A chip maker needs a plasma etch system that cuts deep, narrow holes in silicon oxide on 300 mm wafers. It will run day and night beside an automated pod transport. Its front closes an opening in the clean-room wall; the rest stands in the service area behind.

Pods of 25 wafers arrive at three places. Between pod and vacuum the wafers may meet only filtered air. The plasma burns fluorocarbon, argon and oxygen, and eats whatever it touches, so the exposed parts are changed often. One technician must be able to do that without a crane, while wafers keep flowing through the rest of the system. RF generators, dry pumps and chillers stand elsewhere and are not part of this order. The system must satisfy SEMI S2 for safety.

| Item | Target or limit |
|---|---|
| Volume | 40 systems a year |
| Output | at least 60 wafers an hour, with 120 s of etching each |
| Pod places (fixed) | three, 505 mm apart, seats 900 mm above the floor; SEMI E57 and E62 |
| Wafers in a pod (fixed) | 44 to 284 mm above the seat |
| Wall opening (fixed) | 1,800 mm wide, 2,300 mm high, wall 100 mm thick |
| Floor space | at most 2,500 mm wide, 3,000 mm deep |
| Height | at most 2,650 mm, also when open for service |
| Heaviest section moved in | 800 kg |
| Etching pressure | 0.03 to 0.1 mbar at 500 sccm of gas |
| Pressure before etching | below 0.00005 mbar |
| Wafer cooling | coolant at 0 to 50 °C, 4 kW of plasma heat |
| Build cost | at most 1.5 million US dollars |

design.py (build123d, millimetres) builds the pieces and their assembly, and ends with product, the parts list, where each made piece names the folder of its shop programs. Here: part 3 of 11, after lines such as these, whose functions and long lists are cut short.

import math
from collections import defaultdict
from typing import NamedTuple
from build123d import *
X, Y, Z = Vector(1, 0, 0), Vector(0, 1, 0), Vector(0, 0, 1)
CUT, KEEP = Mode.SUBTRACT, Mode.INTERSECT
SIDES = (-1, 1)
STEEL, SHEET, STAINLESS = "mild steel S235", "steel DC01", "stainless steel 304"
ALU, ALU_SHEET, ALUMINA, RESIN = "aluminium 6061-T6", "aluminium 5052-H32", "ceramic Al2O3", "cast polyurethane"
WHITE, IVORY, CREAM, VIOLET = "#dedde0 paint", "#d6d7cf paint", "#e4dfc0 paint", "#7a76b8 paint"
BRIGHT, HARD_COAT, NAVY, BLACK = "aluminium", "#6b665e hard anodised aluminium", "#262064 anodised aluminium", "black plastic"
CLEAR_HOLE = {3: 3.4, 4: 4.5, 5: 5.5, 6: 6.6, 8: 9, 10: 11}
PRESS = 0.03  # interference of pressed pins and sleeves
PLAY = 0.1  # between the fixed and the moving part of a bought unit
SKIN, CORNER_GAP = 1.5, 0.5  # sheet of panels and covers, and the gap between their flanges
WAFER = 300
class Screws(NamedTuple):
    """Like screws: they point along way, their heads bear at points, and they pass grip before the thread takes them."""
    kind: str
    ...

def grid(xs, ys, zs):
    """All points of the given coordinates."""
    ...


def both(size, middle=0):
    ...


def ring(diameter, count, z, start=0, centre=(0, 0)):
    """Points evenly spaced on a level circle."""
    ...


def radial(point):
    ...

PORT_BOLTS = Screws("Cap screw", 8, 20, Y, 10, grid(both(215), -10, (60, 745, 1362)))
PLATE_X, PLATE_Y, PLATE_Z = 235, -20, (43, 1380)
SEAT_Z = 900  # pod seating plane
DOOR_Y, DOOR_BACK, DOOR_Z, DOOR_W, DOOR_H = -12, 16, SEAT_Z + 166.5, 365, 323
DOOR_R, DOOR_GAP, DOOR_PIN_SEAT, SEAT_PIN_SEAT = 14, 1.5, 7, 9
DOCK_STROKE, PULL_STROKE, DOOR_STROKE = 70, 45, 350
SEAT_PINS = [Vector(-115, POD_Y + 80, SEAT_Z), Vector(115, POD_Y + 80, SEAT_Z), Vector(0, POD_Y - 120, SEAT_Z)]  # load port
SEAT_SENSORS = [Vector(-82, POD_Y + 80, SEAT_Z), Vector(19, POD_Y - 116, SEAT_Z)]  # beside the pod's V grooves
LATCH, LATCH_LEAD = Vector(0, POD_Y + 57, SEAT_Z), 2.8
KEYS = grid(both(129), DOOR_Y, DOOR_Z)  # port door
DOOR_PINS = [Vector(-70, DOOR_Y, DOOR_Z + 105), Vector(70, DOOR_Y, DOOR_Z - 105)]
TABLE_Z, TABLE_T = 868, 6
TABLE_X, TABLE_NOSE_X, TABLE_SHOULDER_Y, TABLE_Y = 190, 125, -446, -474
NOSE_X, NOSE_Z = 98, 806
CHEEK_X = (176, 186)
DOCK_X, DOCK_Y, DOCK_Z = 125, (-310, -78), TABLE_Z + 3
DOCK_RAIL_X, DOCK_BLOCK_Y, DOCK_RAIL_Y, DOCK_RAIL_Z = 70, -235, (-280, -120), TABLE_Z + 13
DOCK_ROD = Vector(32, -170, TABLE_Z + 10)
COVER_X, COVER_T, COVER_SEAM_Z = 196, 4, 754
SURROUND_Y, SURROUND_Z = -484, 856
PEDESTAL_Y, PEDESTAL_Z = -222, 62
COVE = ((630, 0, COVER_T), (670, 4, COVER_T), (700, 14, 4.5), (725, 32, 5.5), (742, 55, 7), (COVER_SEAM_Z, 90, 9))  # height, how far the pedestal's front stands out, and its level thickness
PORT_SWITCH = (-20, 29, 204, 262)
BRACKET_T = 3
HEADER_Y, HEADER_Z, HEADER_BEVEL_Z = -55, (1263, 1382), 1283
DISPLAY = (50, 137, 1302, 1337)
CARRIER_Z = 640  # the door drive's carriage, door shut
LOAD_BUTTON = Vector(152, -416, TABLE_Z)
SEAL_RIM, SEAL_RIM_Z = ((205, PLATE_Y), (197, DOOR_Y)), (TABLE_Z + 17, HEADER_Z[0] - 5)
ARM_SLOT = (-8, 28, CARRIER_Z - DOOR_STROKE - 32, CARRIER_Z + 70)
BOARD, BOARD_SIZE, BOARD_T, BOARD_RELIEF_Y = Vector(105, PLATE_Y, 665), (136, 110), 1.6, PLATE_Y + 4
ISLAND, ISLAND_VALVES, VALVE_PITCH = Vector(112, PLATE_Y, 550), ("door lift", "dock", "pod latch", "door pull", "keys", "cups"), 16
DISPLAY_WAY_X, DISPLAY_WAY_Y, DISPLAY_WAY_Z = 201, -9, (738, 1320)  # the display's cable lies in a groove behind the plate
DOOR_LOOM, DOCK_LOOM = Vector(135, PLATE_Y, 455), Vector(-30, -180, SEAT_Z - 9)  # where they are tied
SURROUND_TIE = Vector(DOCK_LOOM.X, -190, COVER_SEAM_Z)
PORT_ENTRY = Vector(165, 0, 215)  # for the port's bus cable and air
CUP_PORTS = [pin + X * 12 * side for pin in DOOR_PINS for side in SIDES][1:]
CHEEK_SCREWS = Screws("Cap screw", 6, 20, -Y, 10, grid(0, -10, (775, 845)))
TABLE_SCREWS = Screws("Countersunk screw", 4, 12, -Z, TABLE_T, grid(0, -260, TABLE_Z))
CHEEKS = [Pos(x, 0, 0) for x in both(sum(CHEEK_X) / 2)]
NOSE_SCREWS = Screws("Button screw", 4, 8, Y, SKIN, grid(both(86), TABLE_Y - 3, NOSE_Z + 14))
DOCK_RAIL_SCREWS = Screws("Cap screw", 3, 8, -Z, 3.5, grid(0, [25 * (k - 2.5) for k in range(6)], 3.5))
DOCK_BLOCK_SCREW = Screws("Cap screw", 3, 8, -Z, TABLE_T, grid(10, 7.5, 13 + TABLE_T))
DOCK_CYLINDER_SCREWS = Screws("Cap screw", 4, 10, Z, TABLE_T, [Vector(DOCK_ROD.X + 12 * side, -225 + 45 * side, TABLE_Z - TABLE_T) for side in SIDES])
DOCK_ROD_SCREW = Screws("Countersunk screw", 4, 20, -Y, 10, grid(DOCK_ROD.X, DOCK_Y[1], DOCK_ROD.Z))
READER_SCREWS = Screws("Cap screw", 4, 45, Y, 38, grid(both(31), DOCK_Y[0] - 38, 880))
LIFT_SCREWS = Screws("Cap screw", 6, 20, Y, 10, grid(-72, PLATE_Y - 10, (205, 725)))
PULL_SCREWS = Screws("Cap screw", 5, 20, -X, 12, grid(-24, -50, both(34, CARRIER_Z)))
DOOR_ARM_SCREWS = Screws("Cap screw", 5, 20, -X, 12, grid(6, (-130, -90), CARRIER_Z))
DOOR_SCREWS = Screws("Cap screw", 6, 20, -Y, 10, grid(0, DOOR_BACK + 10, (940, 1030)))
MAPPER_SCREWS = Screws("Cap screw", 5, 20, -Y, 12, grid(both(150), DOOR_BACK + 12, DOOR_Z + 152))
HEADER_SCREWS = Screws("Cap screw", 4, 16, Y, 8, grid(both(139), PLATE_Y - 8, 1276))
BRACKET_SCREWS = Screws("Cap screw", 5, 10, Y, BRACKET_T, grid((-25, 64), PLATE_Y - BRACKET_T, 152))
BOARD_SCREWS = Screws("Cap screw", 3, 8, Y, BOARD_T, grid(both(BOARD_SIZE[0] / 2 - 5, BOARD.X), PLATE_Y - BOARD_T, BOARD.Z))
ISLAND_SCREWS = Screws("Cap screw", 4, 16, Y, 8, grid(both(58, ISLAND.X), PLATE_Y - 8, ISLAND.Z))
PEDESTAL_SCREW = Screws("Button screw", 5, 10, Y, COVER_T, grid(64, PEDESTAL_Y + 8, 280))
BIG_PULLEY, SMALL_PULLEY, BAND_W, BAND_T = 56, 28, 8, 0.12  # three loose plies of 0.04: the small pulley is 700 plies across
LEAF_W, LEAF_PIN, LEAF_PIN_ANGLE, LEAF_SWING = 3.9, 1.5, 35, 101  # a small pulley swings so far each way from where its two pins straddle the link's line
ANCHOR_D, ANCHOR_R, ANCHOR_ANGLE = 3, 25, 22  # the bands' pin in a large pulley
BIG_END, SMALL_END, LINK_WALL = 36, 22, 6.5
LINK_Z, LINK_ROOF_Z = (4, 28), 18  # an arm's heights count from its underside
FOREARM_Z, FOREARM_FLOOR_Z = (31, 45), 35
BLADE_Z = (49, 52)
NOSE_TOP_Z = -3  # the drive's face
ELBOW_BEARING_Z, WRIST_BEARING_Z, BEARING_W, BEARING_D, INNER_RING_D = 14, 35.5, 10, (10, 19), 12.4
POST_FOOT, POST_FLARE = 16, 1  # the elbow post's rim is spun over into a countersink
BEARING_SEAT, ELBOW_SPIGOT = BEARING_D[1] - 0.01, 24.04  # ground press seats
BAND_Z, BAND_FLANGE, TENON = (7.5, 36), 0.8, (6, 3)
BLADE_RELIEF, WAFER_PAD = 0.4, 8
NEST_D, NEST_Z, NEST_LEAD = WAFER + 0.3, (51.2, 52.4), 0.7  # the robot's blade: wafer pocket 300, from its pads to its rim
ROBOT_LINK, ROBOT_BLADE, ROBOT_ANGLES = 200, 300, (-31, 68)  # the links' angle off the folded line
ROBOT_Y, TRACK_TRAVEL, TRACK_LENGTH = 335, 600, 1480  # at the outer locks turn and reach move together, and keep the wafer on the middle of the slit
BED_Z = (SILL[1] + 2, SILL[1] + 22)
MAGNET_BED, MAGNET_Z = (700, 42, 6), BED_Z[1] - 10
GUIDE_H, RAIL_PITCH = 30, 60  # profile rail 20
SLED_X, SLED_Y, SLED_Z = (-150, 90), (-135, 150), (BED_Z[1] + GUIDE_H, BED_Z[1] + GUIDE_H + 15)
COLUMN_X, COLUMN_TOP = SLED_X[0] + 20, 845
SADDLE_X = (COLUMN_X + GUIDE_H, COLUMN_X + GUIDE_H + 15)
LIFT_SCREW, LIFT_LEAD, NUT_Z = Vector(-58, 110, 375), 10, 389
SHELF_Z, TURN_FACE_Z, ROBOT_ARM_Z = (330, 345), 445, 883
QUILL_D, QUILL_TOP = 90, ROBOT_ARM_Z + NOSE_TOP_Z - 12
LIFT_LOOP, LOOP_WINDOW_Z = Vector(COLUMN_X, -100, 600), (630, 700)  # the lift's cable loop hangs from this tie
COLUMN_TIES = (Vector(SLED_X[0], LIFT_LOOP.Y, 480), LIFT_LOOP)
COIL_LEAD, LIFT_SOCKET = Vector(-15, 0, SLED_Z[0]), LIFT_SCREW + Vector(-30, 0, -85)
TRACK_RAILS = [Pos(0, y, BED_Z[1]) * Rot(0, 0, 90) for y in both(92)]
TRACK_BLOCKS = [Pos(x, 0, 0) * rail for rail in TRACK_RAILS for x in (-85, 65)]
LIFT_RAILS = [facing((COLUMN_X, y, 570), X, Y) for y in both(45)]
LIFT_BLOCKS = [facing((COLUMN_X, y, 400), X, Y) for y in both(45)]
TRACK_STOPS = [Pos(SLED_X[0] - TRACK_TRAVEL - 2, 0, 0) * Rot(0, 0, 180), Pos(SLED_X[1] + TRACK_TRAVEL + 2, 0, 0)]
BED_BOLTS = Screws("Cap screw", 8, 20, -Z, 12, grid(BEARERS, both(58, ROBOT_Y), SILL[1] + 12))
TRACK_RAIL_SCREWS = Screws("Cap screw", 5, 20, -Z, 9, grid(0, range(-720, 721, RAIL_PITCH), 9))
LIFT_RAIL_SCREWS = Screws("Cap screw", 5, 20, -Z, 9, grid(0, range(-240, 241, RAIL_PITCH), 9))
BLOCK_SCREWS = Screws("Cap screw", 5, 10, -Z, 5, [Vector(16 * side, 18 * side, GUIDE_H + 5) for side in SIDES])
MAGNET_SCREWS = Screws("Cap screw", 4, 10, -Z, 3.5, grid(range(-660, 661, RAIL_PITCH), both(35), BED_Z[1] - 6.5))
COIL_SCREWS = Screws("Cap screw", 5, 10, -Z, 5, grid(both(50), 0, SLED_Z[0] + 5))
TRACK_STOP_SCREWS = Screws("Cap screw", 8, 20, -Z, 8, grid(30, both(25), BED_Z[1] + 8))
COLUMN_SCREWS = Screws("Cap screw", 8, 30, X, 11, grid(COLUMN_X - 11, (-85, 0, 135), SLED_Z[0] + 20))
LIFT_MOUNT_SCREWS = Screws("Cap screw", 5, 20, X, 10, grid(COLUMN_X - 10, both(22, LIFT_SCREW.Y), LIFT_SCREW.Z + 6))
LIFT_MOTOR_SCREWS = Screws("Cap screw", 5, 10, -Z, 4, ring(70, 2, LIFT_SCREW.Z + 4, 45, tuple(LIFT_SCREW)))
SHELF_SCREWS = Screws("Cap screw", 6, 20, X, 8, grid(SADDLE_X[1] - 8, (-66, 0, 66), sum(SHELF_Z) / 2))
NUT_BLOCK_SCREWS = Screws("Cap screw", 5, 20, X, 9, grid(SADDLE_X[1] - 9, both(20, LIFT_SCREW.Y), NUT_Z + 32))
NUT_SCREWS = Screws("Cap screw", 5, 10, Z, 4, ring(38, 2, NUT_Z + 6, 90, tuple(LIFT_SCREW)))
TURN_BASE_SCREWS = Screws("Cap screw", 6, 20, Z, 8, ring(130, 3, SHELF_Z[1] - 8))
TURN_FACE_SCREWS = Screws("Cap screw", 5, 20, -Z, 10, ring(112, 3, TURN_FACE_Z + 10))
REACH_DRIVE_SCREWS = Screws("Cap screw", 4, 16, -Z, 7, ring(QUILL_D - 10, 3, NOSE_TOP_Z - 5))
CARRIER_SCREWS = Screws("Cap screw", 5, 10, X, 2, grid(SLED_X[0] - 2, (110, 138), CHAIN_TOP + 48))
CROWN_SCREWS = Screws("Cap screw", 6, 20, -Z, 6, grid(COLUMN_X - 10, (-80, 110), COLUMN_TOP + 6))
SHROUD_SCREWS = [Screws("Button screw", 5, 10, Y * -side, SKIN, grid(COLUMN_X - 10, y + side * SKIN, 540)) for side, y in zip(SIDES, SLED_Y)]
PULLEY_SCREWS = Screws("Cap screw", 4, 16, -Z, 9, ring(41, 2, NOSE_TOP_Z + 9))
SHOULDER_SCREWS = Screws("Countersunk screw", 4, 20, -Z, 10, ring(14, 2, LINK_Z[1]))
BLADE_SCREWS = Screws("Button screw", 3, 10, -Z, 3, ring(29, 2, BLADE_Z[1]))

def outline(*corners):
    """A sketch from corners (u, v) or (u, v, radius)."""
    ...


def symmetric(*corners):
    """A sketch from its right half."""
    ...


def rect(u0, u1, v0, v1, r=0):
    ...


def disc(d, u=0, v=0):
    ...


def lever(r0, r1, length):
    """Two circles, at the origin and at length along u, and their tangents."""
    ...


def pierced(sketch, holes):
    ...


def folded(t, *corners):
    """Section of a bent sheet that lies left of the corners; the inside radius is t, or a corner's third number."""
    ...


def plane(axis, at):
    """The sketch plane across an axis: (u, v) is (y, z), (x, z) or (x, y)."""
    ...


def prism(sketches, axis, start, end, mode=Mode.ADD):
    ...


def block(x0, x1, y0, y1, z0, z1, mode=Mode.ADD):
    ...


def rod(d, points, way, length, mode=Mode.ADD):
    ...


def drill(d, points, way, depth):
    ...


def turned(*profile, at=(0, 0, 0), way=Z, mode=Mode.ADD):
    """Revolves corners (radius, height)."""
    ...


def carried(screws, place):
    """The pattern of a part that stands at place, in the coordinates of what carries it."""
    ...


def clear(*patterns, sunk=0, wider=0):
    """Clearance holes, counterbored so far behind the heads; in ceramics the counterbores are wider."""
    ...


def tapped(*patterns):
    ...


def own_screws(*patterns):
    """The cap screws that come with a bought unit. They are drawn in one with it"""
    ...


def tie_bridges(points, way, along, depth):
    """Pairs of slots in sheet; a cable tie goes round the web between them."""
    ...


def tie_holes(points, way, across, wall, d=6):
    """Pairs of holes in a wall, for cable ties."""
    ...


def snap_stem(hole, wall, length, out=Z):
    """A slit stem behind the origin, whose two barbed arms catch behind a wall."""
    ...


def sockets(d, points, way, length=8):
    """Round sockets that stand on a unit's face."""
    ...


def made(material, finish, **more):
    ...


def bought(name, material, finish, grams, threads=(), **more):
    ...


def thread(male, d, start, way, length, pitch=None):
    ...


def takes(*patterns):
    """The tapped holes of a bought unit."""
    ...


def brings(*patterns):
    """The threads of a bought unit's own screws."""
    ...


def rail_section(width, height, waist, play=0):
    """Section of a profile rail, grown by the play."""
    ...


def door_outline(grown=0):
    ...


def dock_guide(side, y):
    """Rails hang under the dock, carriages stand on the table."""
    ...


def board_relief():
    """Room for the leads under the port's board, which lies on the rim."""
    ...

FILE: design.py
def display_ways():
    """The groove, the passages through the plate at its ends, and the bays that lead to them."""
    x = DISPLAY_WAY_X
    return [(x - 4, x + 4, *DISPLAY_WAY_Z), *[(x - 50, x - 20, *both(5, z)) for z in DISPLAY_WAY_Z], *[(x - 52, x + 4, *both(14, z)) for z in DISPLAY_WAY_Z]]


@made(ALU, BRIGHT)
def make_port_plate():
    groove, *passages = display_ways()
    with BuildPart() as plate:
        block(*both(PLATE_X), PLATE_Y, 0, *PLATE_Z)
        prism(symmetric(*SEAL_RIM), Z, *SEAL_RIM_Z, CUT)  # the pod's sealing rim
        prism([door_outline(DOOR_GAP), rect(*ARM_SLOT, 8), *[rect(*passage, 4) for passage in passages[:2]]], Y, PLATE_Y, 0, CUT)
        prism(rect(*board_relief(), 5), Y, PLATE_Y, BOARD_RELIEF_Y, CUT)
        for way in (groove, *passages[2:]):
            prism(rect(*way, 4), Y, DISPLAY_WAY_Y, 0, CUT)
        tie_holes([DOOR_LOOM], Y, X, -PLATE_Y, CLEAR_HOLE[5])
        drill(22, PORT_ENTRY, -Y, -PLATE_Y)
        clear(PORT_BOLTS, *[carried(CHEEK_SCREWS, place) for place in CHEEKS], sunk=10)
        tapped(LIFT_SCREWS, HEADER_SCREWS, BRACKET_SCREWS, BOARD_SCREWS, ISLAND_SCREWS)
    return plate.part


@made("FR4", "green")
def make_port_board():
    (w, h), hole = BOARD_SIZE, BOARD_SCREWS.points[1].X - BOARD.X
    with BuildPart() as board:
        prism(pierced(rect(*both(w / 2), *both(h / 2), 3), [disc(3.2, x) for x in both(hole)]), Z, 0, BOARD_T)
    return board.part


def island_port(valve, side=0):
    """A valve's outlets stand one above the other."""
    return ISLAND + Vector(VALVE_PITCH * (ISLAND_VALVES.index(valve) - 2.5), -36, 6 * side)


@bought("valve island with five 5/2 solenoid valves, pilot checks, a vacuum ejector and two screws, push-in 4, 24 V 6 W", "aluminium and pa6", "light grey plastic", 480, brings(ISLAND_SCREWS))
def make_valve_island():
    with BuildPart() as island:
        prism(rect(*both(64, ISLAND.X), *both(25, ISLAND.Z), 3), Y, PLATE_Y - 8, PLATE_Y)
        block(*both(51, ISLAND.X), PLATE_Y - 18, PLATE_Y, *both(25, ISLAND.Z))
        prism([rect(*both(7.5, island_port(valve).X), *both(23, ISLAND.Z), 1) for valve in ISLAND_VALVES], Y, PLATE_Y - 32, PLATE_Y - 18)
        sockets(8, [island_port(valve, side) + Y * 4 for valve in ISLAND_VALVES for side in SIDES], -Y, 4)
        clear(ISLAND_SCREWS)
        own_screws(ISLAND_SCREWS)
    return island.part


@made(ALU, BRIGHT)
def make_table_cheek():
    top, half = TABLE_Z - TABLE_T, (CHEEK_X[1] - CHEEK_X[0]) / 2
    with BuildPart() as cheek:
        prism(pierced(outline((PLATE_Y, top), (-425, top), (-425, 815), (-200, COVER_SEAM_Z + 8), (PLATE_Y, COVER_SEAM_Z + 8)), [rect(-160, -50, 785, 825, 14)]), X, -half, half)
        tapped(CHEEK_SCREWS, TABLE_SCREWS)
    return cheek.part


@made(ALU, "#a9aaa6 anodised aluminium")
def make_port_table():
    with BuildPart() as table:
        prism(symmetric((TABLE_X + 4, PLATE_Y), (TABLE_X - 3, TABLE_SHOULDER_Y, 10), (TABLE_NOSE_X, TABLE_Y, 10)), Z, TABLE_Z - TABLE_T, TABLE_Z)
        drill(12, LOAD_BUTTON, -Z, TABLE_T)
        prism([rect(*both(16, DOCK_LOOM.X), -298, -160, 10), rect(*both(8, DOCK_ROD.X), -250, -200, 8)], Z, TABLE_Z - TABLE_T, TABLE_Z, CUT)  # for the dock's hoses and leads
        clear(*[carried(TABLE_SCREWS, place) for place in CHEEKS], DOCK_CYLINDER_SCREWS, *[carried(DOCK_BLOCK_SCREW, dock_guide(side, DOCK_BLOCK_Y)) for side in SIDES])
    return table.part


@made(STAINLESS, "stainless")
def make_table_nose():
    with BuildPart() as nose:
        prism(folded(SKIN, (DOCK_Y[0] + 10, TABLE_Z + SKIN), (TABLE_Y - 3, TABLE_Z + SKIN), (TABLE_Y - 3, NOSE_Z + 1)), X, *both(NOSE_X - 1))
        clear(NOSE_SCREWS)
    return nose.part


@bought("lit push switch 32 x 16, snap-in, 24 V", "polycarbonate", "white plastic", 8)
def make_load_button():
    with BuildPart() as button:
        prism(rect(*both(16), *both(8), 5), Z, 0, 3)
        snap_stem(12, TABLE_T, 14)
        rod(8, (0, 0, 0), -Z, 24)
    return button.part

@made(ALU, BRIGHT)
def make_dock_plate():
    with BuildPart() as dock:
        prism(rect(*both(DOCK_X), *DOCK_Y, 5), Z, DOCK_Z, SEAT_Z)
        chamfer(dock.edges().group_by(Axis.Z)[-1], 1.5)
        prism(rect(*both(88), DOCK_Y[0] + 24, DOCK_Y[1] - 10, 6.5), Z, DOCK_Z, DOCK_RAIL_Z, CUT)
        prism(rect(SEAT_SENSORS[0].X - 14, -40, *both(10, SEAT_SENSORS[0].Y), 6.5), Z, DOCK_Z, SEAT_Z - 9, CUT)
        prism(rect(*both(54), DOCK_Y[0] + 24, DOCK_Y[1] - 10, 6.5), Z, DOCK_Z, SEAT_Z - 9, CUT)
        block(*both(26), DOCK_Y[0], DOCK_Y[0] + 40, DOCK_Z, SEAT_Z - 9, CUT)  # for the tag reader's lead
        drill(4, DOCK_LOOM, Z, 6)
        drill(SEAT_PIN_SEAT, SEAT_PINS, -Z, SEAT_Z - DOCK_Z)
        drill(8, SEAT_SENSORS, -Z, SEAT_Z - DOCK_Z)
        drill(16, LATCH, -Z, 9)
        tapped(READER_SCREWS, *[carried(DOCK_RAIL_SCREWS, dock_guide(side, sum(DOCK_RAIL_Y) / 2)) for side in SIDES])
        clear(DOCK_ROD_SCREW)
    return dock.part


@made("stainless steel 303", "stainless")
def make_seat_pin():  # load port: 12 across, 13 high
    r = (SEAT_PIN_SEAT + PRESS) / 2
    with BuildPart() as pin:
        turned((0, -9), (r - 0.3, -9), (r, -8), (r, 0), (6, 0), (6, 13, 5.5), (0, 13))
    return pin.part


@bought("plunger seating sensor M8 x 1, 24 V", "stainless steel", "stainless", 9, thread(True, 8, (0, 0, 0), -Z, 20, 1))
def make_seat_sensor():
    with BuildPart() as sensor:
        turned((0, -20), (4, -20), (4, 0), (5, 0), (5, 2), (2, 2), (2, 9, 1.5), (0, 9))
    return sensor.part


POD_LATCH = "air vane actuator 90 degrees with hollow shaft, nose M16 x 1, 0.3 N m"


@bought(POD_LATCH, "aluminium", BRIGHT, 40, thread(True, 16, (0, 0, -9), Z, 9, 1))
def make_pod_latch_body():
    with BuildPart() as body:
        turned((0, -26), (14, -26), (14, -9), (8, -9), (8, 0), (5 + PLAY, 0), (5 + PLAY, -20), (0, -20))
    return body.part


def hollow_shaft(bore):
    with BuildPart() as shaft:
        turned((0, PLAY - 20), (5, PLAY - 20), (5, 0), (bore / 2, 0), (bore / 2, -10), (0, -10))
    return shaft.part


def tee_key(stem, neck, head, width, lead=0.5):
    """A knurled stem, and a turned head 4 high with two flats."""
    r = (stem + PRESS) / 2
    turned((0, -10), (r - 0.3, -10), (r, -9), (r, neck), (head / 2, neck), (head / 2, neck + 4 - lead), (head / 2 - lead, neck + 4), (0, neck + 4))
    for side in SIDES:
        block(side * width / 2, side * head, *both(head), neck, neck + 4, CUT)


@bought(POD_LATCH, "stainless steel", "stainless", 8)
def make_pod_latch_shaft():
    return hollow_shaft(6)


@made("stainless steel 303", "blackened steel")
def make_pod_latch():  # its head is pointed like a roof, and leads into the pod's slot
    neck, head, width = 6, 15, 6.4
    with BuildPart() as latch:
        tee_key(6, neck, head, width, LATCH_LEAD)
        prism([outline((side * width / 2, neck + 4), (side * (width / 2 - LATCH_LEAD), neck + 4), (side * width / 2, neck + 4 - LATCH_LEAD)) for side in SIDES], Y, *both(head), CUT)
    return latch.part


@bought("pod tag reader head 134 kHz with two screws, 24 V", "ABS", "#22252b plastic", 160, brings(READER_SCREWS))
def make_tag_reader():  # it stays under the pod's seating plane
    with BuildPart() as reader:
        prism(rect(*both(52), DOCK_Y[0] - 40, DOCK_Y[0], 5), Z, DOCK_Z + 1, SEAT_Z - 1)
        chamfer(reader.edges().group_by(Axis.Z)[-1], 2)
        prism([rect(*both(6, x), 886, 896, 2) for x in both(31)], Y, DOCK_Y[0] - 40, DOCK_Y[0] - 38, CUT)
        clear(READER_SCREWS, sunk=2)
        own_screws(READER_SCREWS)
    return reader.part


DOCK_GUIDE = "profile rail and carriage miniature 12, standard, 160 long, with six rail screws, 2.84 kN"


@bought(DOCK_GUIDE, "bearing steel", "ground steel", 104, brings(DOCK_RAIL_SCREWS))
def make_dock_rail():
    with BuildPart() as rail:
        prism(rail_section(12, 8, 10), Y, *both((DOCK_RAIL_Y[1] - DOCK_RAIL_Y[0]) / 2))
        clear(DOCK_RAIL_SCREWS, sunk=5)
        own_screws(DOCK_RAIL_SCREWS)
    return rail.part


@bought(DOCK_GUIDE, "bearing steel", "ground steel", 34, takes(DOCK_BLOCK_SCREW))
def make_dock_carriage():
    with BuildPart() as carriage:
        prism(rect(*both(13.5), 3, 13, 0.5), Y, *both(17.35))
        prism(rail_section(12, 8, 10, PLAY), Y, -20, 20, CUT)
        tapped(DOCK_BLOCK_SCREW)
    return carriage.part


DOCK_CYLINDER = "flat air cylinder 16 x 70 with reed switches and end cushions, 120 N at 6 bar"


@bought(DOCK_CYLINDER, "aluminium", BRIGHT, 150, takes(DOCK_CYLINDER_SCREWS))
def make_dock_cylinder():
    with BuildPart() as body:
        prism(rect(*both(17, DOCK_ROD.X), TABLE_Z, TABLE_Z + 20, 2), Y, DOCK_ROD.Y - 110, DOCK_ROD.Y)
        drill(8 + PLAY, DOCK_ROD, -Y, DOCK_STROKE + 25)
        tapped(DOCK_CYLINDER_SCREWS)
    return body.part


@bought(DOCK_CYLINDER, "stainless steel", "chrome", 40, takes(DOCK_ROD_SCREW))
def make_dock_rod():
    with BuildPart() as piston:
        rod(8, DOCK_ROD - Y * 25, Y, DOCK_Y[1] - 10 - DOCK_ROD.Y + 25)
        tapped(DOCK_ROD_SCREW)
    return piston.part


DOOR_LIFT = "guided rodless air cylinder 25 x 350 with end lock, reed switches and two screws, 290 N at 6 bar"


@bought(DOOR_LIFT, "aluminium", BRIGHT, 2300, brings(LIFT_SCREWS))
def make_door_lift_cylinder():
    low, high = CARRIER_Z - DOOR_STROKE - 50, CARRIER_Z + 50
    with BuildPart() as body:
        block(-95, -50, -80, PLATE_Y, low, high)
        prism(outline((-50, -60), (-44, -66), (-44, -34), (-50, -40)), Z, low, high)
        for z0, z1 in ((low - 20, low), (high, high + 20)):
            block(-95, -38, -80, PLATE_Y, z0, z1)
        block(-90, -54, PLATE_Y - 10, PLATE_Y, low - 45, high + 45)
        clear(LIFT_SCREWS)
        own_screws(LIFT_SCREWS)
    return body.part


@bought(DOOR_LIFT, "aluminium", BRIGHT, 300, takes(PULL_SCREWS))
def make_door_lift_carriage():
    with BuildPart() as carriage:
        block(-50 + PLAY, -36, -76, -24, *both(50, CARRIER_Z))
        prism(outline((-50, -60 - 2 * PLAY), (-44 + PLAY, -66 - 3 * PLAY), (-44 + PLAY, -34 + 3 * PLAY), (-50, -40 + 2 * PLAY)), Z, *both(50, CARRIER_Z), CUT)
        tapped(PULL_SCREWS)
    return carriage.part


DOOR_PULL = "air slide table cylinder 20 x 45 with reed switches and two screws, 180 N at 6 bar"


def pull_way(play=0):
    return outline((-24, CARRIER_Z - 8 - 2 * play), (-18 + play, CARRIER_Z - 14 - 3 * play), (-18 + play, CARRIER_Z + 14 + 3 * play), (-24, CARRIER_Z + 8 + 2 * play))


@bought(DOOR_PULL, "aluminium", BRIGHT, 520, brings(PULL_SCREWS))
def make_door_pull_cylinder():
    with BuildPart() as body:
        block(-36, -24, -151, -24, *both(42, CARRIER_Z))
        prism(pull_way(), Y, -145, -30)
        for y in (-151, -30):
            block(-24, -10, y, y + 6, *both(20, CARRIER_Z))
        clear(PULL_SCREWS)
        own_screws(PULL_SCREWS)
    return body.part


@bought(DOOR_PULL, "aluminium", BRIGHT, 160, takes(DOOR_ARM_SCREWS))
def make_door_pull_table():
    with BuildPart() as table:
        block(-24 + PLAY, -6, -145, -30 - PULL_STROKE, *both(22, CARRIER_Z))
        prism(pull_way(PLAY), Y, -150, -30, CUT)
        tapped(DOOR_ARM_SCREWS)
    return table.part


@made(ALU, BRIGHT)
def make_door_arm():
    front = DOOR_BACK + SKIN
    with BuildPart() as arm:
        prism(outline((-145, CARRIER_Z - 50, 3), (-130, CARRIER_Z - 50, 3), (-130, CARRIER_Z - 20, 8), (front + 30, CARRIER_Z - 20, 15), (front + 30, 880, 30), (DOOR_BACK + 10, 922, 20), (DOOR_BACK + 10, 1050, 3),
                      (front, 1050), (front, CARRIER_Z + 20, 8), (-145, CARRIER_Z + 20, 3)), X, -6, 6)
        clear(DOOR_ARM_SCREWS, DOOR_SCREWS)
    return arm.part


@made(ALU, "#9c9d99 anodised aluminium")
def make_port_door():
    with BuildPart() as door:
        prism(door_outline(), Y, DOOR_Y, DOOR_BACK)
        prism([rect(side * 15, side * 170, *both(142, DOOR_Z), 12) for side in SIDES], Y, DOOR_Y + 8, DOOR_BACK, CUT)
        drill(16, KEYS, Y, 8)
        drill(58, DOOR_PINS, Y, 2)
        drill(DOOR_PIN_SEAT, DOOR_PINS, Y, 8)
        drill(3, CUP_PORTS, Y, 8)  # M3, for the cups' hose nipples
        drill(5, grid(both(155), DOOR_Y, DOOR_Z - 152), Y, 4)  # pod door sensor ports
        tapped(DOOR_SCREWS, MAPPER_SCREWS)
    return door.part


@made(ALU_SHEET, BRIGHT)
def make_door_back():
    with BuildPart() as cover:
        prism(door_outline(-1), Y, DOOR_BACK, DOOR_BACK + SKIN)
        drill(24, KEYS, Y, 40)
        drill(20, CUP_PORTS, Y, 40)
        clear(DOOR_SCREWS, MAPPER_SCREWS)
    return cover.part


@made("stainless steel 303", "stainless")
def make_door_pin():  # port door: 9 across, 11 proud
    r = (DOOR_PIN_SEAT + PRESS) / 2
    with BuildPart() as pin:
        turned((0, -8), (r - 0.3, -8), (r, -7), (r, -1), (4.5, -1), (4.5, 11, 4), (0, 11))
    return pin.part


@bought("flat suction cup 52, silicone", "silicone", "#c4c3bc plastic", 5)
def make_door_cup():
    with BuildPart() as cup:
        turned((3.6, -2), (24, -2), (26, 0.5), (24.5, 0.5), (23, -1), (3.6, -1))
        drill(3, grid(both(12), 0, 0), -Z, 2)
    return cup.part


KEY_DRIVE = "air vane actuator 90 degrees with hollow shaft, nose M16 x 1, 0.9 N m"


@bought(KEY_DRIVE, "aluminium", BRIGHT, 90, thread(True, 16, (0, 0, -8), Z, 8, 1))
def make_key_actuator():
    with BuildPart() as body:
        turned((0, -27), (21, -27), (21, -8), (8, -8), (8, 0), (5 + PLAY, 0), (5 + PLAY, -20), (0, -20))
    return body.part


@bought(KEY_DRIVE, "stainless steel", "stainless", 8)
def make_key_shaft():
    return hollow_shaft(4.8)


@made("stainless steel 303", "stainless")
def make_latch_key():  # port door: stem 5, head 13 x 4
    with BuildPart() as key:
        tee_key(4.8, 5, 13, 5)
    return key.part


@bought("wafer mapping sensor bar with two screws, 24 V", "aluminium", "black paint", 260, brings(MAPPER_SCREWS))
def make_wafer_mapper():
    with BuildPart() as mapper:
        block(*both(165), DOOR_BACK + SKIN, DOOR_BACK + 12, DOOR_Z + 140, DOOR_Z + 160)
        block(*both(40), DOOR_BACK + SKIN, DOOR_BACK + 26, DOOR_Z + 140, DOOR_Z + 176)
        clear(MAPPER_SCREWS)
        own_screws(MAPPER_SCREWS)
    return mapper.part


@made(RESIN, CREAM)
def make_header_cover():
    with BuildPart() as cover:
        prism(outline((PLATE_Y, HEADER_Z[0]), (PLATE_Y - 18, HEADER_Z[0], 4), (HEADER_Y, HEADER_BEVEL_Z, 6), (HEADER_Y, HEADER_Z[1], 6), (PLATE_Y, HEADER_Z[1])), X, *both(COVER_X + 1))
        fillet([edge for edge in cover.edges() if abs(edge.center().X) > COVER_X and edge.center().Y < PLATE_Y - 1], 3)
        prism(rect(*both(COVER_X - 4), HEADER_BEVEL_Z + 5, HEADER_Z[1] - 5, 8), Y, HEADER_Y + COVER_T, PLATE_Y, CUT)
        prism(rect(*DISPLAY, 2), Y, HEADER_Y, PLATE_Y, CUT)
        clear(HEADER_SCREWS, sunk=30)
    return cover.part


@bought("status display module 87 x 35, 24 V", "polycarbonate", "#1d1e22 plastic", 45)
def make_port_display():
    with BuildPart() as display:
        prism(rect(DISPLAY[0] + 0.2, DISPLAY[1] - 0.2, DISPLAY[2] + 0.2, DISPLAY[3] - 0.2, 2), Y, HEADER_Y + 1, HEADER_Y + COVER_T)
        block(DISPLAY[0] - 6, DISPLAY[1] + 6, HEADER_Y + COVER_T, HEADER_Y + 16, DISPLAY[2] - 6, DISPLAY[3] + 6)
    return display.part


def surround_plan(inset, back=PLATE_Y):
    return symmetric((COVER_X - inset, back), (COVER_X - inset, TABLE_SHOULDER_Y - 6 + 0.65 * inset, 26 - inset), (TABLE_NOSE_X + 2 - 0.2 * inset, SURROUND_Y + inset, 26 - inset))


@made(RESIN, CREAM)
def make_table_surround():
    with BuildPart() as cover:
        prism(surround_plan(0), Z, COVER_SEAM_Z, SURROUND_Z)
        fillet([edge for edge in cover.edges().group_by(Axis.Z)[0] if edge.center().Y < PLATE_Y - 1], 18)
        with BuildPart(mode=CUT) as room:
            prism(surround_plan(COVER_T, 0), Z, COVER_SEAM_Z + COVER_T, SURROUND_Z)
            fillet([edge for edge in room.edges().group_by(Axis.Z)[0] if edge.center().Y < -1], 18 - COVER_T)
            block(*both(NOSE_X + 4), SURROUND_Y, TABLE_Y + 5, COVER_SEAM_Z, SURROUND_Z, CUT)  # a pad behind the recess for the table's nose
        block(*both(NOSE_X), SURROUND_Y, TABLE_Y - 3 + SKIN, NOSE_Z, SURROUND_Z, CUT)
        prism(rect(-175, 40, COVER_SEAM_Z - 20, SURROUND_Z + 20, 10), X, *both(COVER_X), CUT)  # the cheeks' hand holes stay free
        tie_bridges([SURROUND_TIE], Z, Y, COVER_T)
        tapped(NOSE_SCREWS)
    return cover.part


def pedestal_section(z, out, t=COVER_T):
    y = PEDESTAL_Y - out
    half = [(COVER_X, PLATE_Y), (COVER_X, y, 46 - t), (122, y, 12 - t), (110, y + 8, 6)]
    return plane(Z, z) * folded(t, *[(-c[0], *c[1:]) for c in half], *half[::-1])


@made(RESIN, CREAM)
def make_pedestal_cover():
    with BuildPart() as cover:
        extrude(pedestal_section(PEDESTAL_Z, 0), amount=COVE[0][0] - PEDESTAL_Z, dir=Z)
        loft([pedestal_section(*row) for row in COVE])
        prism(rect(*PORT_SWITCH, 2), Y, PEDESTAL_Y, PEDESTAL_Y + 20, CUT)
        clear(PEDESTAL_SCREW)
    return cover.part


@made(SHEET, "zinc steel")
def make_port_bracket():  # carries the service switch and the pedestal cover
    front = PEDESTAL_Y + 8 + COVER_T
    with BuildPart() as bracket:
        prism(folded(BRACKET_T, (front, 295), (front, 130), (PLATE_Y, 130), (PLATE_Y, 164)), X, -45, 100)
        prism(rect(PORT_SWITCH[0] + 4, PORT_SWITCH[1] - 4, PORT_SWITCH[2] + 4, PORT_SWITCH[3] - 4), Y, front, front + BRACKET_T, CUT)
        clear(BRACKET_SCREWS)
        drill(12, [Vector(p.X, front, p.Z) for p in BRACKET_SCREWS.points], Y, BRACKET_T)  # for the key
        tapped(PEDESTAL_SCREW)
    return bracket.part


@bought("service switch and socket panel, press-in, 24 V", "pa6", BLACK, 60)
def make_port_switch():
    x0, x1, z0, z1 = PORT_SWITCH
    front = PEDESTAL_Y + 8 + COVER_T
    with BuildPart() as switch:
        prism(rect(x0 + 0.5, x1 - 0.5, z0 + 0.5, z1 - 0.5, 2), Y, front - 3, front)
        block(x0 + 4, x1 - 4, front, front + 30, z0 + 4, z1 - 4)
        prism([rect(x, x + 14, z, z + 18, 2) for x in (x0 + 7, x1 - 21) for z in (z0 + 8, z1 - 26)], Y, front - 3, front + 4, CUT)
    return switch.part


# ---------------------------------------------------------------- wafer arms: two steel bands, 2:1 and 1:2, keep the blade on a straight line

def link_outline(length, inset=0):
    return lever(BIG_END - inset, SMALL_END - inset, length)


def wall_screws(length, way, grip, z):
    """Cover screws in a link's wall."""
    half = lambda share: BIG_END - LINK_WALL / 2 - share * (BIG_END - SMALL_END)
    return Screws("Countersunk screw", 3, 10, way, grip, [Vector(share * length, side * half(share), z) for share, side in ((0.3, 1), (0.9, -1))])


COVER_SCREWS = wall_screws(ROBOT_LINK, -Z, 2, FOREARM_Z[1] + 2)


def upper_link(length):
    with BuildPart() as link:
        prism(link_outline(length), Z, *LINK_Z)
        prism(link_outline(length, LINK_WALL), Z, LINK_Z[0], LINK_ROOF_Z, CUT)
        prism(rect(*both(TENON[0] / 2), *both(16), 3), Z, LINK_ROOF_Z, LINK_ROOF_Z + TENON[1] + 0.5, CUT)  # takes the drive's tenon
        drill(SMALL_PULLEY + 2, (length, 0, 0), Z, LINK_Z[1])
        clear(SHOULDER_SCREWS)
        tapped(wall_screws(length, Z, LINK_Z[0], 0))
    return link.part


def link_floor(length):
    with BuildPart() as floor:
        prism(pierced(link_outline(length), [disc(BIG_PULLEY + 3), disc(POST_FOOT, length)]), Z, 0, LINK_Z[0])
        prism(rect(*both(16, length / 2), 10, 22, 4), Z, 0, LINK_Z[0], CUT)  # for the turnbuckle's key
        turned((0, 0), (POST_FOOT / 2 + POST_FLARE, 0), (0, POST_FOOT / 2 + POST_FLARE), at=(length, 0, 0), mode=CUT)
        clear(wall_screws(length, Z, LINK_Z[0], 0))
    return floor.part


def forearm(length, *screws):
    """From the wrist to the elbow."""
    with BuildPart() as link:
        prism(pierced(link_outline(length), [disc(8), disc(24, length)]), Z, *FOREARM_Z)
        prism(pierced(link_outline(length, LINK_WALL), [disc(INNER_RING_D)]), Z, FOREARM_FLOOR_Z, FOREARM_Z[1], CUT)
        drill(INNER_RING_D + 1, (0, 0, WRIST_BEARING_Z), Z, BEARING_W)
        tapped(*screws)
    return link.part


def leaf_pin(side, foot=0, turn=0):
    """Where the lower (-1) or the upper (1) leaf is pinned to a small pulley."""
    return ring(SMALL_PULLEY, 1, foot + BAND_W / 2 + side * (BAND_W - LEAF_W) / 2, turn + side * LEAF_PIN_ANGLE)[0]


def leaf_pin_holes(foot):
    for side in SIDES:
        pin = leaf_pin(side, foot)
        drill(LEAF_PIN, pin, -radial(pin), 2 * LEAF_PIN)


def keyhole(angle):
    """In a large pulley: the anchor pin's hole, and the slit through which the leaves come out."""
    return Rot(0, 0, angle) * disc(ANCHOR_D + PLAY, ANCHOR_R).fuse(rect(ANCHOR_R, BIG_PULLEY / 2 + 2, *both(0.25))).clean().face()


def band(length, start):
    """Two leaves, one above the other, leave a common anchor in the large pulley and wind on the small one from opposite sides, each to its pin. A turnbuckle draws both tight."""
    big, small = BIG_PULLEY / 2, SMALL_PULLEY / 2
    tangent, anchor = math.degrees(math.acos((big - small) / length)), 180 - ANCHOR_ANGLE + start
    arc = lambda r, a, b, u=0: Edge.make_three_point_arc(*[ring(2 * r, 1, 0, angle, (u, 0))[0] for angle in (a, (a + b) / 2, b)])

    def leaf(side):
        leaves_at, tail = 180 + side * (180 - tangent), side * (LEAF_PIN_ANGLE + 10) - LEAF_SWING
        (a, b), (c, d) = [(arc(big + t, anchor, leaves_at), arc(small + t, -side * tangent, tail, length)) for t in (0, BAND_T)]
        return Face(Wire([a, Edge.make_line(a @ 1, b @ 0), b, Edge.make_line(b @ 1, d @ 1), d, Edge.make_line(d @ 0, c @ 1), c, Edge.make_line(c @ 0, a @ 0)]))

    with BuildPart() as leaves:
        for sketch in (disc(ANCHOR_D, ANCHOR_R), rect(ANCHOR_R, big + BAND_T, *both(BAND_T))):
            prism(Rot(0, 0, anchor) * sketch, Z, 0, BAND_W)
        for side in SIDES:
            pin = leaf_pin(side, turn=-LEAF_SWING)
            prism(leaf(side), Z, *both(LEAF_W / 2, pin.Z))
            rod(LEAF_PIN, pin + X * length + radial(pin) * 0.4, -radial(pin), 2 * LEAF_PIN)
        prism(Rot(0, 0, tangent - 90) * rect(*both(12, length / 2), big - 3.4, big + 0.5, 1), Z, 0, LEAF_W)
    return leaves.part


@made(ALU, BRIGHT)
def make_shoulder_pulley():  # each band runs between a lower flange on its large pulley and an upper one on its small pulley
    r, flange = BIG_PULLEY / 2, BAND_Z[0] - PLAY
    with BuildPart() as pulley:
        turned((13, NOSE_TOP_Z), (r + BAND_FLANGE, NOSE_TOP_Z), (r + BAND_FLANGE, flange), (r, flange), (r, 16), (r - 0.5, 17), (13, 17))
        prism(keyhole(-ANCHOR_ANGLE), Z, NOSE_TOP_Z, LINK_ROOF_Z, CUT)
        clear(PULLEY_SCREWS, sunk=12)
    return pulley.part


@made(STAINLESS, "stainless", set=True)
def make_elbow_post():
    foot, neck, seat = (POST_FOOT + PRESS) / 2, INNER_RING_D / 2, BEARING_D[0] / 2
    with BuildPart() as post:
        turned((0, POST_FLARE), (foot - 2, POST_FLARE), (foot - 2 + POST_FLARE, 0), (foot + POST_FLARE, 0), (foot, POST_FLARE), (foot, LINK_Z[0]), (13, LINK_Z[0]), (13, 6), (neck, 6), (neck, ELBOW_BEARING_Z), (seat, ELBOW_BEARING_Z), (seat, 43), (seat - 0.4, 44), (0, 44))
    return post.part


@made("stainless steel 303", "stainless")
def make_elbow_pulley():
    r, bore, spigot, low, flange, seat = SMALL_PULLEY / 2, BEARING_SEAT / 2, ELBOW_SPIGOT / 2, 6.5, BAND_Z[0] + BAND_W + PLAY, ELBOW_BEARING_Z + BEARING_W
    with BuildPart() as pulley:
        turned((bore, low + 0.6), (bore + 0.3, low), (r - 0.5, low), (r, low + 1), (r, flange), (r + BAND_FLANGE, flange), (r + BAND_FLANGE, flange + 1.5), (r, flange + 1.5), (r, FOREARM_Z[0]), (spigot, FOREARM_Z[0]),
               (spigot, FOREARM_FLOOR_Z - 0.6), (spigot - 0.3, FOREARM_FLOOR_Z), (bore - 1, FOREARM_FLOOR_Z), (bore - 1, seat), (bore, seat))
        leaf_pin_holes(BAND_Z[0])
    return pulley.part


@made("stainless steel 303", "stainless")
def make_post_pulley():  # its sleeve holds the elbow bearing down
    r, bore, neck, low, flange, foot = SMALL_PULLEY / 2, (BEARING_D[0] - PRESS) / 2, INNER_RING_D / 2, BAND_Z[1] - 0.5, BAND_Z[1] + BAND_W + PLAY, ELBOW_BEARING_Z + BEARING_W
    with BuildPart() as pulley:
        turned((bore, foot), (neck, foot), (neck, low), (r - 0.3, low), (r, BAND_Z[1]), (r, flange), (r + BAND_FLANGE, flange), (r + BAND_FLANGE, flange + 0.6), (bore, flange + 0.6))
        leaf_pin_holes(BAND_Z[1])
    return pulley.part


@made("stainless steel 303", "stainless")
def make_wrist_post():  # its head holds the wrist bearing down
    foot, seat, head, low, high = 4 + PRESS / 2, BEARING_D[0] / 2, INNER_RING_D / 2, WRIST_BEARING_Z + 0.2, WRIST_BEARING_Z + BEARING_W
    with BuildPart() as post:
        turned((0, FOREARM_Z[0]), (foot - 0.3, FOREARM_Z[0]), (foot, FOREARM_Z[0] + 0.5), (foot, low), (seat - 0.3, low), (seat, low + 0.6), (seat, high), (head, high), (head, high + 2), (0, high + 2))
    return post.part


@made(ALU, BRIGHT)
def make_wrist_pulley():
    r, bore, flange, top, seat = BIG_PULLEY / 2, BEARING_SEAT / 2, BAND_Z[1] - PLAY, BAND_Z[1] + BAND_W, WRIST_BEARING_Z + BEARING_W
    with BuildPart() as pulley:
        turned((bore, flange - 0.6), (r + BAND_FLANGE, flange - 0.6), (r + BAND_FLANGE, flange), (r, flange), (r, top), (r - 0.3, top + 0.5), (20, top + 0.5), (20, BLADE_Z[0]), (bore - 1, BLADE_Z[0]), (bore - 1, seat), (bore, seat))
        prism(keyhole(ANCHOR_ANGLE), Z, *FOREARM_Z, CUT)
        drill(BLADE_SCREWS.d, BLADE_SCREWS.points, -Z, 20)
    return pulley.part


def wafer_pads(pads, root):
    """A blade is ground away beyond its root, but for three pads."""
    prism(pierced(rect(*both(WAFER), root, 2 * WAFER), [disc(WAFER_PAD, *pad) for pad in pads]), Z, BLADE_Z[1] - BLADE_RELIEF, BLADE_Z[1], CUT)


@bought("preloaded double-row angular contact ball bearing 10 x 19 x 10, stainless, vacuum grease", "bearing steel", "ground steel", 11)
def make_arm_bearing():
    bore, outside = (d / 2 for d in BEARING_D)
    with BuildPart() as bearing:
        turned((bore, 0), (outside, 0), (outside, BEARING_W), (bore, BEARING_W))
        for z in (0, BEARING_W - 0.3):
            prism(pierced(disc(2 * outside - 2), [disc(INNER_RING_D + 0.5)]), Z, z, z + 0.3, CUT)
    return bearing.part


@bought("silicon wafer 300 x 0.775", "crystal silicon", "#5b6076 plastic", 128, prop=True)
def make_wafer():
    with BuildPart() as wafer:
        rod(WAFER, (0, 0, 0), Z, 0.775)
        prism(outline((0, 1 - WAFER / 2), (-2, -1 - WAFER / 2), (2, -1 - WAFER / 2)), Z, 0, 1, CUT)
    return wafer.part


# ---------------------------------------------------------------- track robot

@made(ALU, BRIGHT)
def make_robot_upper_link():
    return upper_link(ROBOT_LINK)


@made(ALU, BRIGHT)
def make_robot_link_floor():
    return link_floor(ROBOT_LINK)


@made(ALU, BRIGHT)
def make_robot_forearm():
    return forearm(ROBOT_LINK, COVER_SCREWS)


@made(ALU_SHEET, BRIGHT)
def make_robot_forearm_cover():
    with BuildPart() as cover:
        prism(pierced(link_outline(ROBOT_LINK), [disc(42)]), Z, FOREARM_Z[1], FOREARM_Z[1] + 2)
        clear(COVER_SCREWS)
    return cover.part


@bought("steel drive belt for centres 200: two leaves 3.9 wide, three plies 0.04, with end pins and turnbuckle", "stainless steel 301", "stainless", 6, flexible=True)
def make_robot_band():
    return band(ROBOT_LINK, ROBOT_ANGLES[0])


@made(ALUMINA, "white plastic")
def make_robot_blade():  # the wafer lies in a nest, whose sloped rim centres it and grips its edge
    (seat, rim), tip = NEST_Z, ROBOT_BLADE + WAFER / 2 + 3
    pads = [disc(WAFER_PAD, x, ROBOT_BLADE + y) for x, y in ((-42, 90), (42, 90), (0, -100))]
    with BuildPart() as blade:
        prism(symmetric((20, -20, 15), (40, ROBOT_BLADE - 160, 40), (55, ROBOT_BLADE - 60, 40), (55, tip, 8), (26, tip, 3), (26, ROBOT_BLADE - 26, 25)), Z, BLADE_Z[0], rim)
        turned((0, seat), (NEST_D / 2, seat), (NEST_D / 2 + NEST_LEAD, rim), (0, rim), at=Y * ROBOT_BLADE, mode=CUT)
        prism(pierced(disc(WAFER - 4, 0, ROBOT_BLADE), pads), Z, seat - 0.2, seat, CUT)
        clear(BLADE_SCREWS, sunk=1)
    return blade.part


@made(ALU, BRIGHT)
def make_track_bed():
    with BuildPart() as bed:
        block(*both(805), *both(118), *BED_Z)
        prism(rect(*both(MAGNET_BED[0]), *both(MAGNET_BED[1]), MAGNET_BED[2]), Z, MAGNET_Z, BED_Z[1], CUT)
        drill(MAGNET_SCREWS.d, MAGNET_SCREWS.points, -Z, 20)
        clear(carried(BED_BOLTS, Pos(0, -ROBOT_Y, 0)), sunk=10)
        tapped(*[carried(TRACK_RAIL_SCREWS, rail) for rail in TRACK_RAILS], *[carried(TRACK_STOP_SCREWS, stop) for stop in TRACK_STOPS])
    return bed.part


def profile_rail(length, screws):
    with BuildPart() as rail:
        prism(rail_section(20, 17.5, 14.6), Y, *both(length / 2))
        clear(screws, sunk=9)
        own_screws(screws)
    return rail.part


def rail_carriage():
    with BuildPart() as carriage:
        prism(rect(*both(22), 4.6, GUIDE_H, 1), Y, *both(38.75))
        prism(rail_section(20, 17.5, 14.6, PLAY), Y, *both(40), CUT)
        tapped(BLOCK_SCREWS)
    return carriage.part


TRACK_GUIDE = "clean-room profile rail 20, 1480 long, with 25 rail screws and two sealed carriages, 17 kN"
LIFT_GUIDE = "clean-room profile rail 20, 520 long, with nine rail screws and sealed carriage, 17 kN"


@bought(TRACK_GUIDE, "bearing steel", "ground steel", 3370, brings(TRACK_RAIL_SCREWS))
def make_track_rail():
    return profile_rail(TRACK_LENGTH, TRACK_RAIL_SCREWS)


@bought(TRACK_GUIDE, "bearing steel", "ground steel", 300, takes(BLOCK_SCREWS))
def make_track_carriage():
    return rail_carriage()


@bought(LIFT_GUIDE, "bearing steel", "ground steel", 1185, brings(LIFT_RAIL_SCREWS))
def make_lift_rail():
    return profile_rail(520, LIFT_RAIL_SCREWS)


@bought(LIFT_GUIDE, "bearing steel", "ground steel", 300, takes(BLOCK_SCREWS))
def make_lift_carriage():
    return rail_carriage()


TRACK_MOTOR = "iron-core linear motor 210 N, peak 450 N, with magnet way 1380, its 46 screws and scale, 208 V"


@bought(TRACK_MOTOR, "steel and magnets", "blackened steel", 5280, brings(MAGNET_SCREWS))
def make_magnet_way():
    with BuildPart() as way:
        block(*both(690), *both(40), MAGNET_Z, BED_Z[1] - 1.8)
        clear(MAGNET_SCREWS, sunk=6)
        own_screws(MAGNET_SCREWS)
    return way.part


@bought(TRACK_MOTOR, "iron, copper and resin", BLACK, 1600, takes(COIL_SCREWS))
def make_track_coil():
    with BuildPart() as coil:
        block(*both(73), *both(38.5), BED_Z[1] - 1, SLED_Z[0])
        tapped(COIL_SCREWS)
    return coil.part


@made(ALU, BRIGHT)
def make_track_stop():
    with BuildPart() as stop:
        block(20, 40, *both(38), BED_Z[1], SLED_Z[1] + 13)
        clear(TRACK_STOP_SCREWS, sunk=50)
        drill(20, (20, 0, sum(SLED_Z) / 2), X, 20)
    return stop.part

@bought("hydraulic shock absorber M20 x 1.5, stroke 13, 41 J a stroke", "steel", "blackened steel", 150, thread(True, 20, (0, 0, 18), Z, 75, 1.5))
def make_track_bumper():  # the robot brings 20 J at full speed
    with BuildPart() as bumper:
        turned((0, 0), (8, 0, 1), (8, 5), (3, 5), (3, 18), (10, 18), (10, 93), (0, 93))
    return bumper.part


@made(ALU, BRIGHT)
def make_robot_sled():
    with BuildPart() as sled:
        prism(outline((COLUMN_X, SLED_Z[0]), (SLED_X[1], SLED_Z[0]), (SLED_X[1], SLED_Z[1]), (COLUMN_X + 20, SLED_Z[1]), (COLUMN_X + 20, SLED_Z[0] + 40), (COLUMN_X, SLED_Z[0] + 40)), Y, *SLED_Y)
        drill(8, [p + X * 11 for p in COLUMN_SCREWS.points], X, 20)
        drill(24, COIL_LEAD, Z, 20)
        clear(COIL_SCREWS, *[carried(BLOCK_SCREWS, place) for place in TRACK_BLOCKS], sunk=10)
    return sled.part


@made(ALU, BRIGHT)
def make_robot_column():
    with BuildPart() as column:
        block(SLED_X[0], COLUMN_X, *SLED_Y, SLED_Z[0], COLUMN_TOP)
        prism([rect(*both(15, LIFT_LOOP.Y), *LOOP_WINDOW_Z, 10), *[rect(*both(15, y), *both(24, LIFT_SOCKET.Z), 10) for y in (COIL_LEAD.Y, LIFT_SOCKET.Y)]], X, SLED_X[0], COLUMN_X, CUT)  # cable windows
        for side, point in zip(SIDES, COLUMN_TIES):
            tie_holes([point], X * -side, Y, COLUMN_X - SLED_X[0])
        clear(LIFT_MOUNT_SCREWS, COLUMN_SCREWS, sunk=10)
        tapped(CROWN_SCREWS, CARRIER_SCREWS, *SHROUD_SCREWS, *[carried(LIFT_RAIL_SCREWS, rail) for rail in LIFT_RAILS])
    return column.part


@made(ALU, BRIGHT)
def make_lift_motor_mount():
    x, y, z = LIFT_SCREW
    with BuildPart() as mount:
        prism(pierced(rect(COLUMN_X, x + 35, *both(35, y)), [disc(50, x, y)]), Z, z, z + 12)
        clear(LIFT_MOTOR_SCREWS, sunk=8)
        tapped(LIFT_MOUNT_SCREWS)
    return mount.part


LIFT_MOTOR = "servo motor 400 W, 1.27 N m, with brake, encoder and integral ball screw 16 x 10, 208 V"


@bought(LIFT_MOTOR, "aluminium, iron and copper", "black paint", 1700, takes(LIFT_MOTOR_SCREWS))
def make_lift_motor():
    x, y, z = LIFT_SCREW
    with BuildPart() as case:
        prism(rect(*both(30, x), *both(30, y), 3), Z, z - 136, z)
        rod(50 - PLAY, LIFT_SCREW, Z, 3)
        drill(16 + PLAY, LIFT_SCREW + Z * 3, -Z, 104)
        tapped(LIFT_MOTOR_SCREWS)
    return case.part


@bought(LIFT_MOTOR, "bearing steel", "ground steel", 820)
def make_lift_screw():
    with BuildPart() as screw:
        rod(16, LIFT_SCREW - Z * 100, Z, 560)
    return screw.part


@bought(LIFT_MOTOR, "bearing steel", "ground steel", 250)
def make_lift_nut():
    with BuildPart() as nut:
        turned((8 + PLAY, 0), (25, 0), (25, 10), (14, 10), (14, 57), (8 + PLAY, 57), at=(LIFT_SCREW.X, LIFT_SCREW.Y, NUT_Z))
        clear(NUT_SCREWS, sunk=6)
    return nut.part


@made(ALU, BRIGHT)
def make_nut_block():
    x, y, _ = LIFT_SCREW
    with BuildPart() as lug:
        prism(pierced(rect(SADDLE_X[1], x + 22, *both(28, y)), [disc(28 + PLAY, x, y)]), Z, NUT_Z + 10, NUT_Z + 45)
        tapped(NUT_SCREWS, NUT_BLOCK_SCREWS)
    return lug.part


@made(ALU, BRIGHT)
def make_lift_saddle():
    with BuildPart() as saddle:
        prism(outline((-73, SHELF_Z[0]), (73, SHELF_Z[0]), (73, NUT_Z + 10, 8), (140, NUT_Z + 10), (140, TURN_FACE_Z), (-73, TURN_FACE_Z)), X, *SADDLE_X)
        clear(SHELF_SCREWS, NUT_BLOCK_SCREWS, *[carried(BLOCK_SCREWS, place) for place in LIFT_BLOCKS], sunk=10)
    return saddle.part


@made(ALU, BRIGHT)
def make_lift_shelf():
    with BuildPart() as shelf:
        prism(pierced(outline((SADDLE_X[1], -73), (78, -73, 40), (78, 73, 40), (SADDLE_X[1], 73)), [disc(40)]), Z, *SHELF_Z)
        clear(TURN_BASE_SCREWS, sunk=7)
        tapped(SHELF_SCREWS)
    return shelf.part


TURN_MOTOR = "direct-drive motor 150 x 100 with crossed roller bearing, encoder and 8-way slip ring, 10 N m, peak 30, 208 V"


@bought(TURN_MOTOR, "steel and copper", "black paint", 6200, takes(TURN_BASE_SCREWS))
def make_turn_motor():
    with BuildPart() as case:
        turned((30, SHELF_Z[1]), (75, SHELF_Z[1]), (75, TURN_FACE_Z - 15), (30, TURN_FACE_Z - 15))
        block(0, 36, LIFT_LOOP.Y - 23, -60, SHELF_Z[1] + 45, TURN_FACE_Z - 20)  # socket box
        tapped(TURN_BASE_SCREWS)
    return case.part


@bought(TURN_MOTOR, "steel", "ground steel", 2400, takes(TURN_FACE_SCREWS))
def make_turn_rotor():
    low, under = SHELF_Z[1] + 5, TURN_FACE_Z - 15 + PLAY
    with BuildPart() as rotor:
        turned((0, low), (30 - PLAY, low), (30 - PLAY, under), (65, under), (65, TURN_FACE_Z), (0, TURN_FACE_Z))
        tapped(TURN_FACE_SCREWS)
    return rotor.part


@made(ALU, BRIGHT)
def make_quill_flange():
    with BuildPart() as flange:
        turned((20, 0), (65, 0), (65, 10), (QUILL_D / 2 - 10 - PLAY, 10), (QUILL_D / 2 - 10 - PLAY, 13), (QUILL_D / 2 - 11, 14), (20, 14), at=(0, 0, TURN_FACE_Z))
        clear(TURN_FACE_SCREWS)
    return flange.part


@made(ALU, BRIGHT)
def make_quill():
    with BuildPart() as tube:
        prism(pierced(disc(QUILL_D), [disc(QUILL_D - 20)]), Z, TURN_FACE_Z + 10, QUILL_TOP)
        tapped(carried(REACH_DRIVE_SCREWS, Pos(0, 0, ROBOT_ARM_Z)))
    return tube.part


def shoulder_shaft():
    with BuildPart() as shaft:
        rod(24, (0, 0, LINK_ROOF_Z), -Z, 80)
        block(*both((TENON[0] - PLAY) / 2), *both(11.5), LINK_ROOF_Z, LINK_ROOF_Z + TENON[1])
        tapped(SHOULDER_SCREWS)
    return shaft.part


REACH_MOTOR = "servo motor 100 W with strain wave gear 80:1 and encoder, 20 N m, peak 43, 208 V"


@bought(REACH_MOTOR, "aluminium, steel and copper", BRIGHT, 1500, takes(PULLEY_SCREWS))
def make_reach_motor():
    with BuildPart() as case:
        turned((0, -160), (30, -160), (30, -12), (QUILL_D / 2, -12), (QUILL_D / 2, 0), (12 + PLAY, 0), (12 + PLAY, -60), (0, -60), at=(0, 0, NOSE_TOP_Z))
        sockets(12, (0, 0, NOSE_TOP_Z - 160), -Z)
        clear(REACH_DRIVE_SCREWS, sunk=5)
        tapped(PULLEY_SCREWS)
    return case.part


@bought(REACH_MOTOR, "steel", "ground steel", 280, takes(SHOULDER_SCREWS))
def make_reach_shaft():
    return shoulder_shaft()


@made(ALU, BRIGHT)
def make_robot_crown():
    with BuildPart() as crown:
        prism(pierced(rect(*SLED_X, *SLED_Y, 3), [disc(QUILL_D + 3)]), Z, COLUMN_TOP, COLUMN_TOP + 6)
        clear(CROWN_SCREWS)
    return crown.part


@made(ALU_SHEET, BRIGHT)
def make_robot_shroud():
    (x0, x1), (y0, y1) = SLED_X, SLED_Y
    with BuildPart() as shroud:
        prism(folded(SKIN, (x0, y1), (x1 - SKIN, y1), (x1 - SKIN, y0), (x0, y0)), Z, SLED_Z[1] + 6, COLUMN_TOP - 1)
        clear(*SHROUD_SCREWS)
    return shroud.part
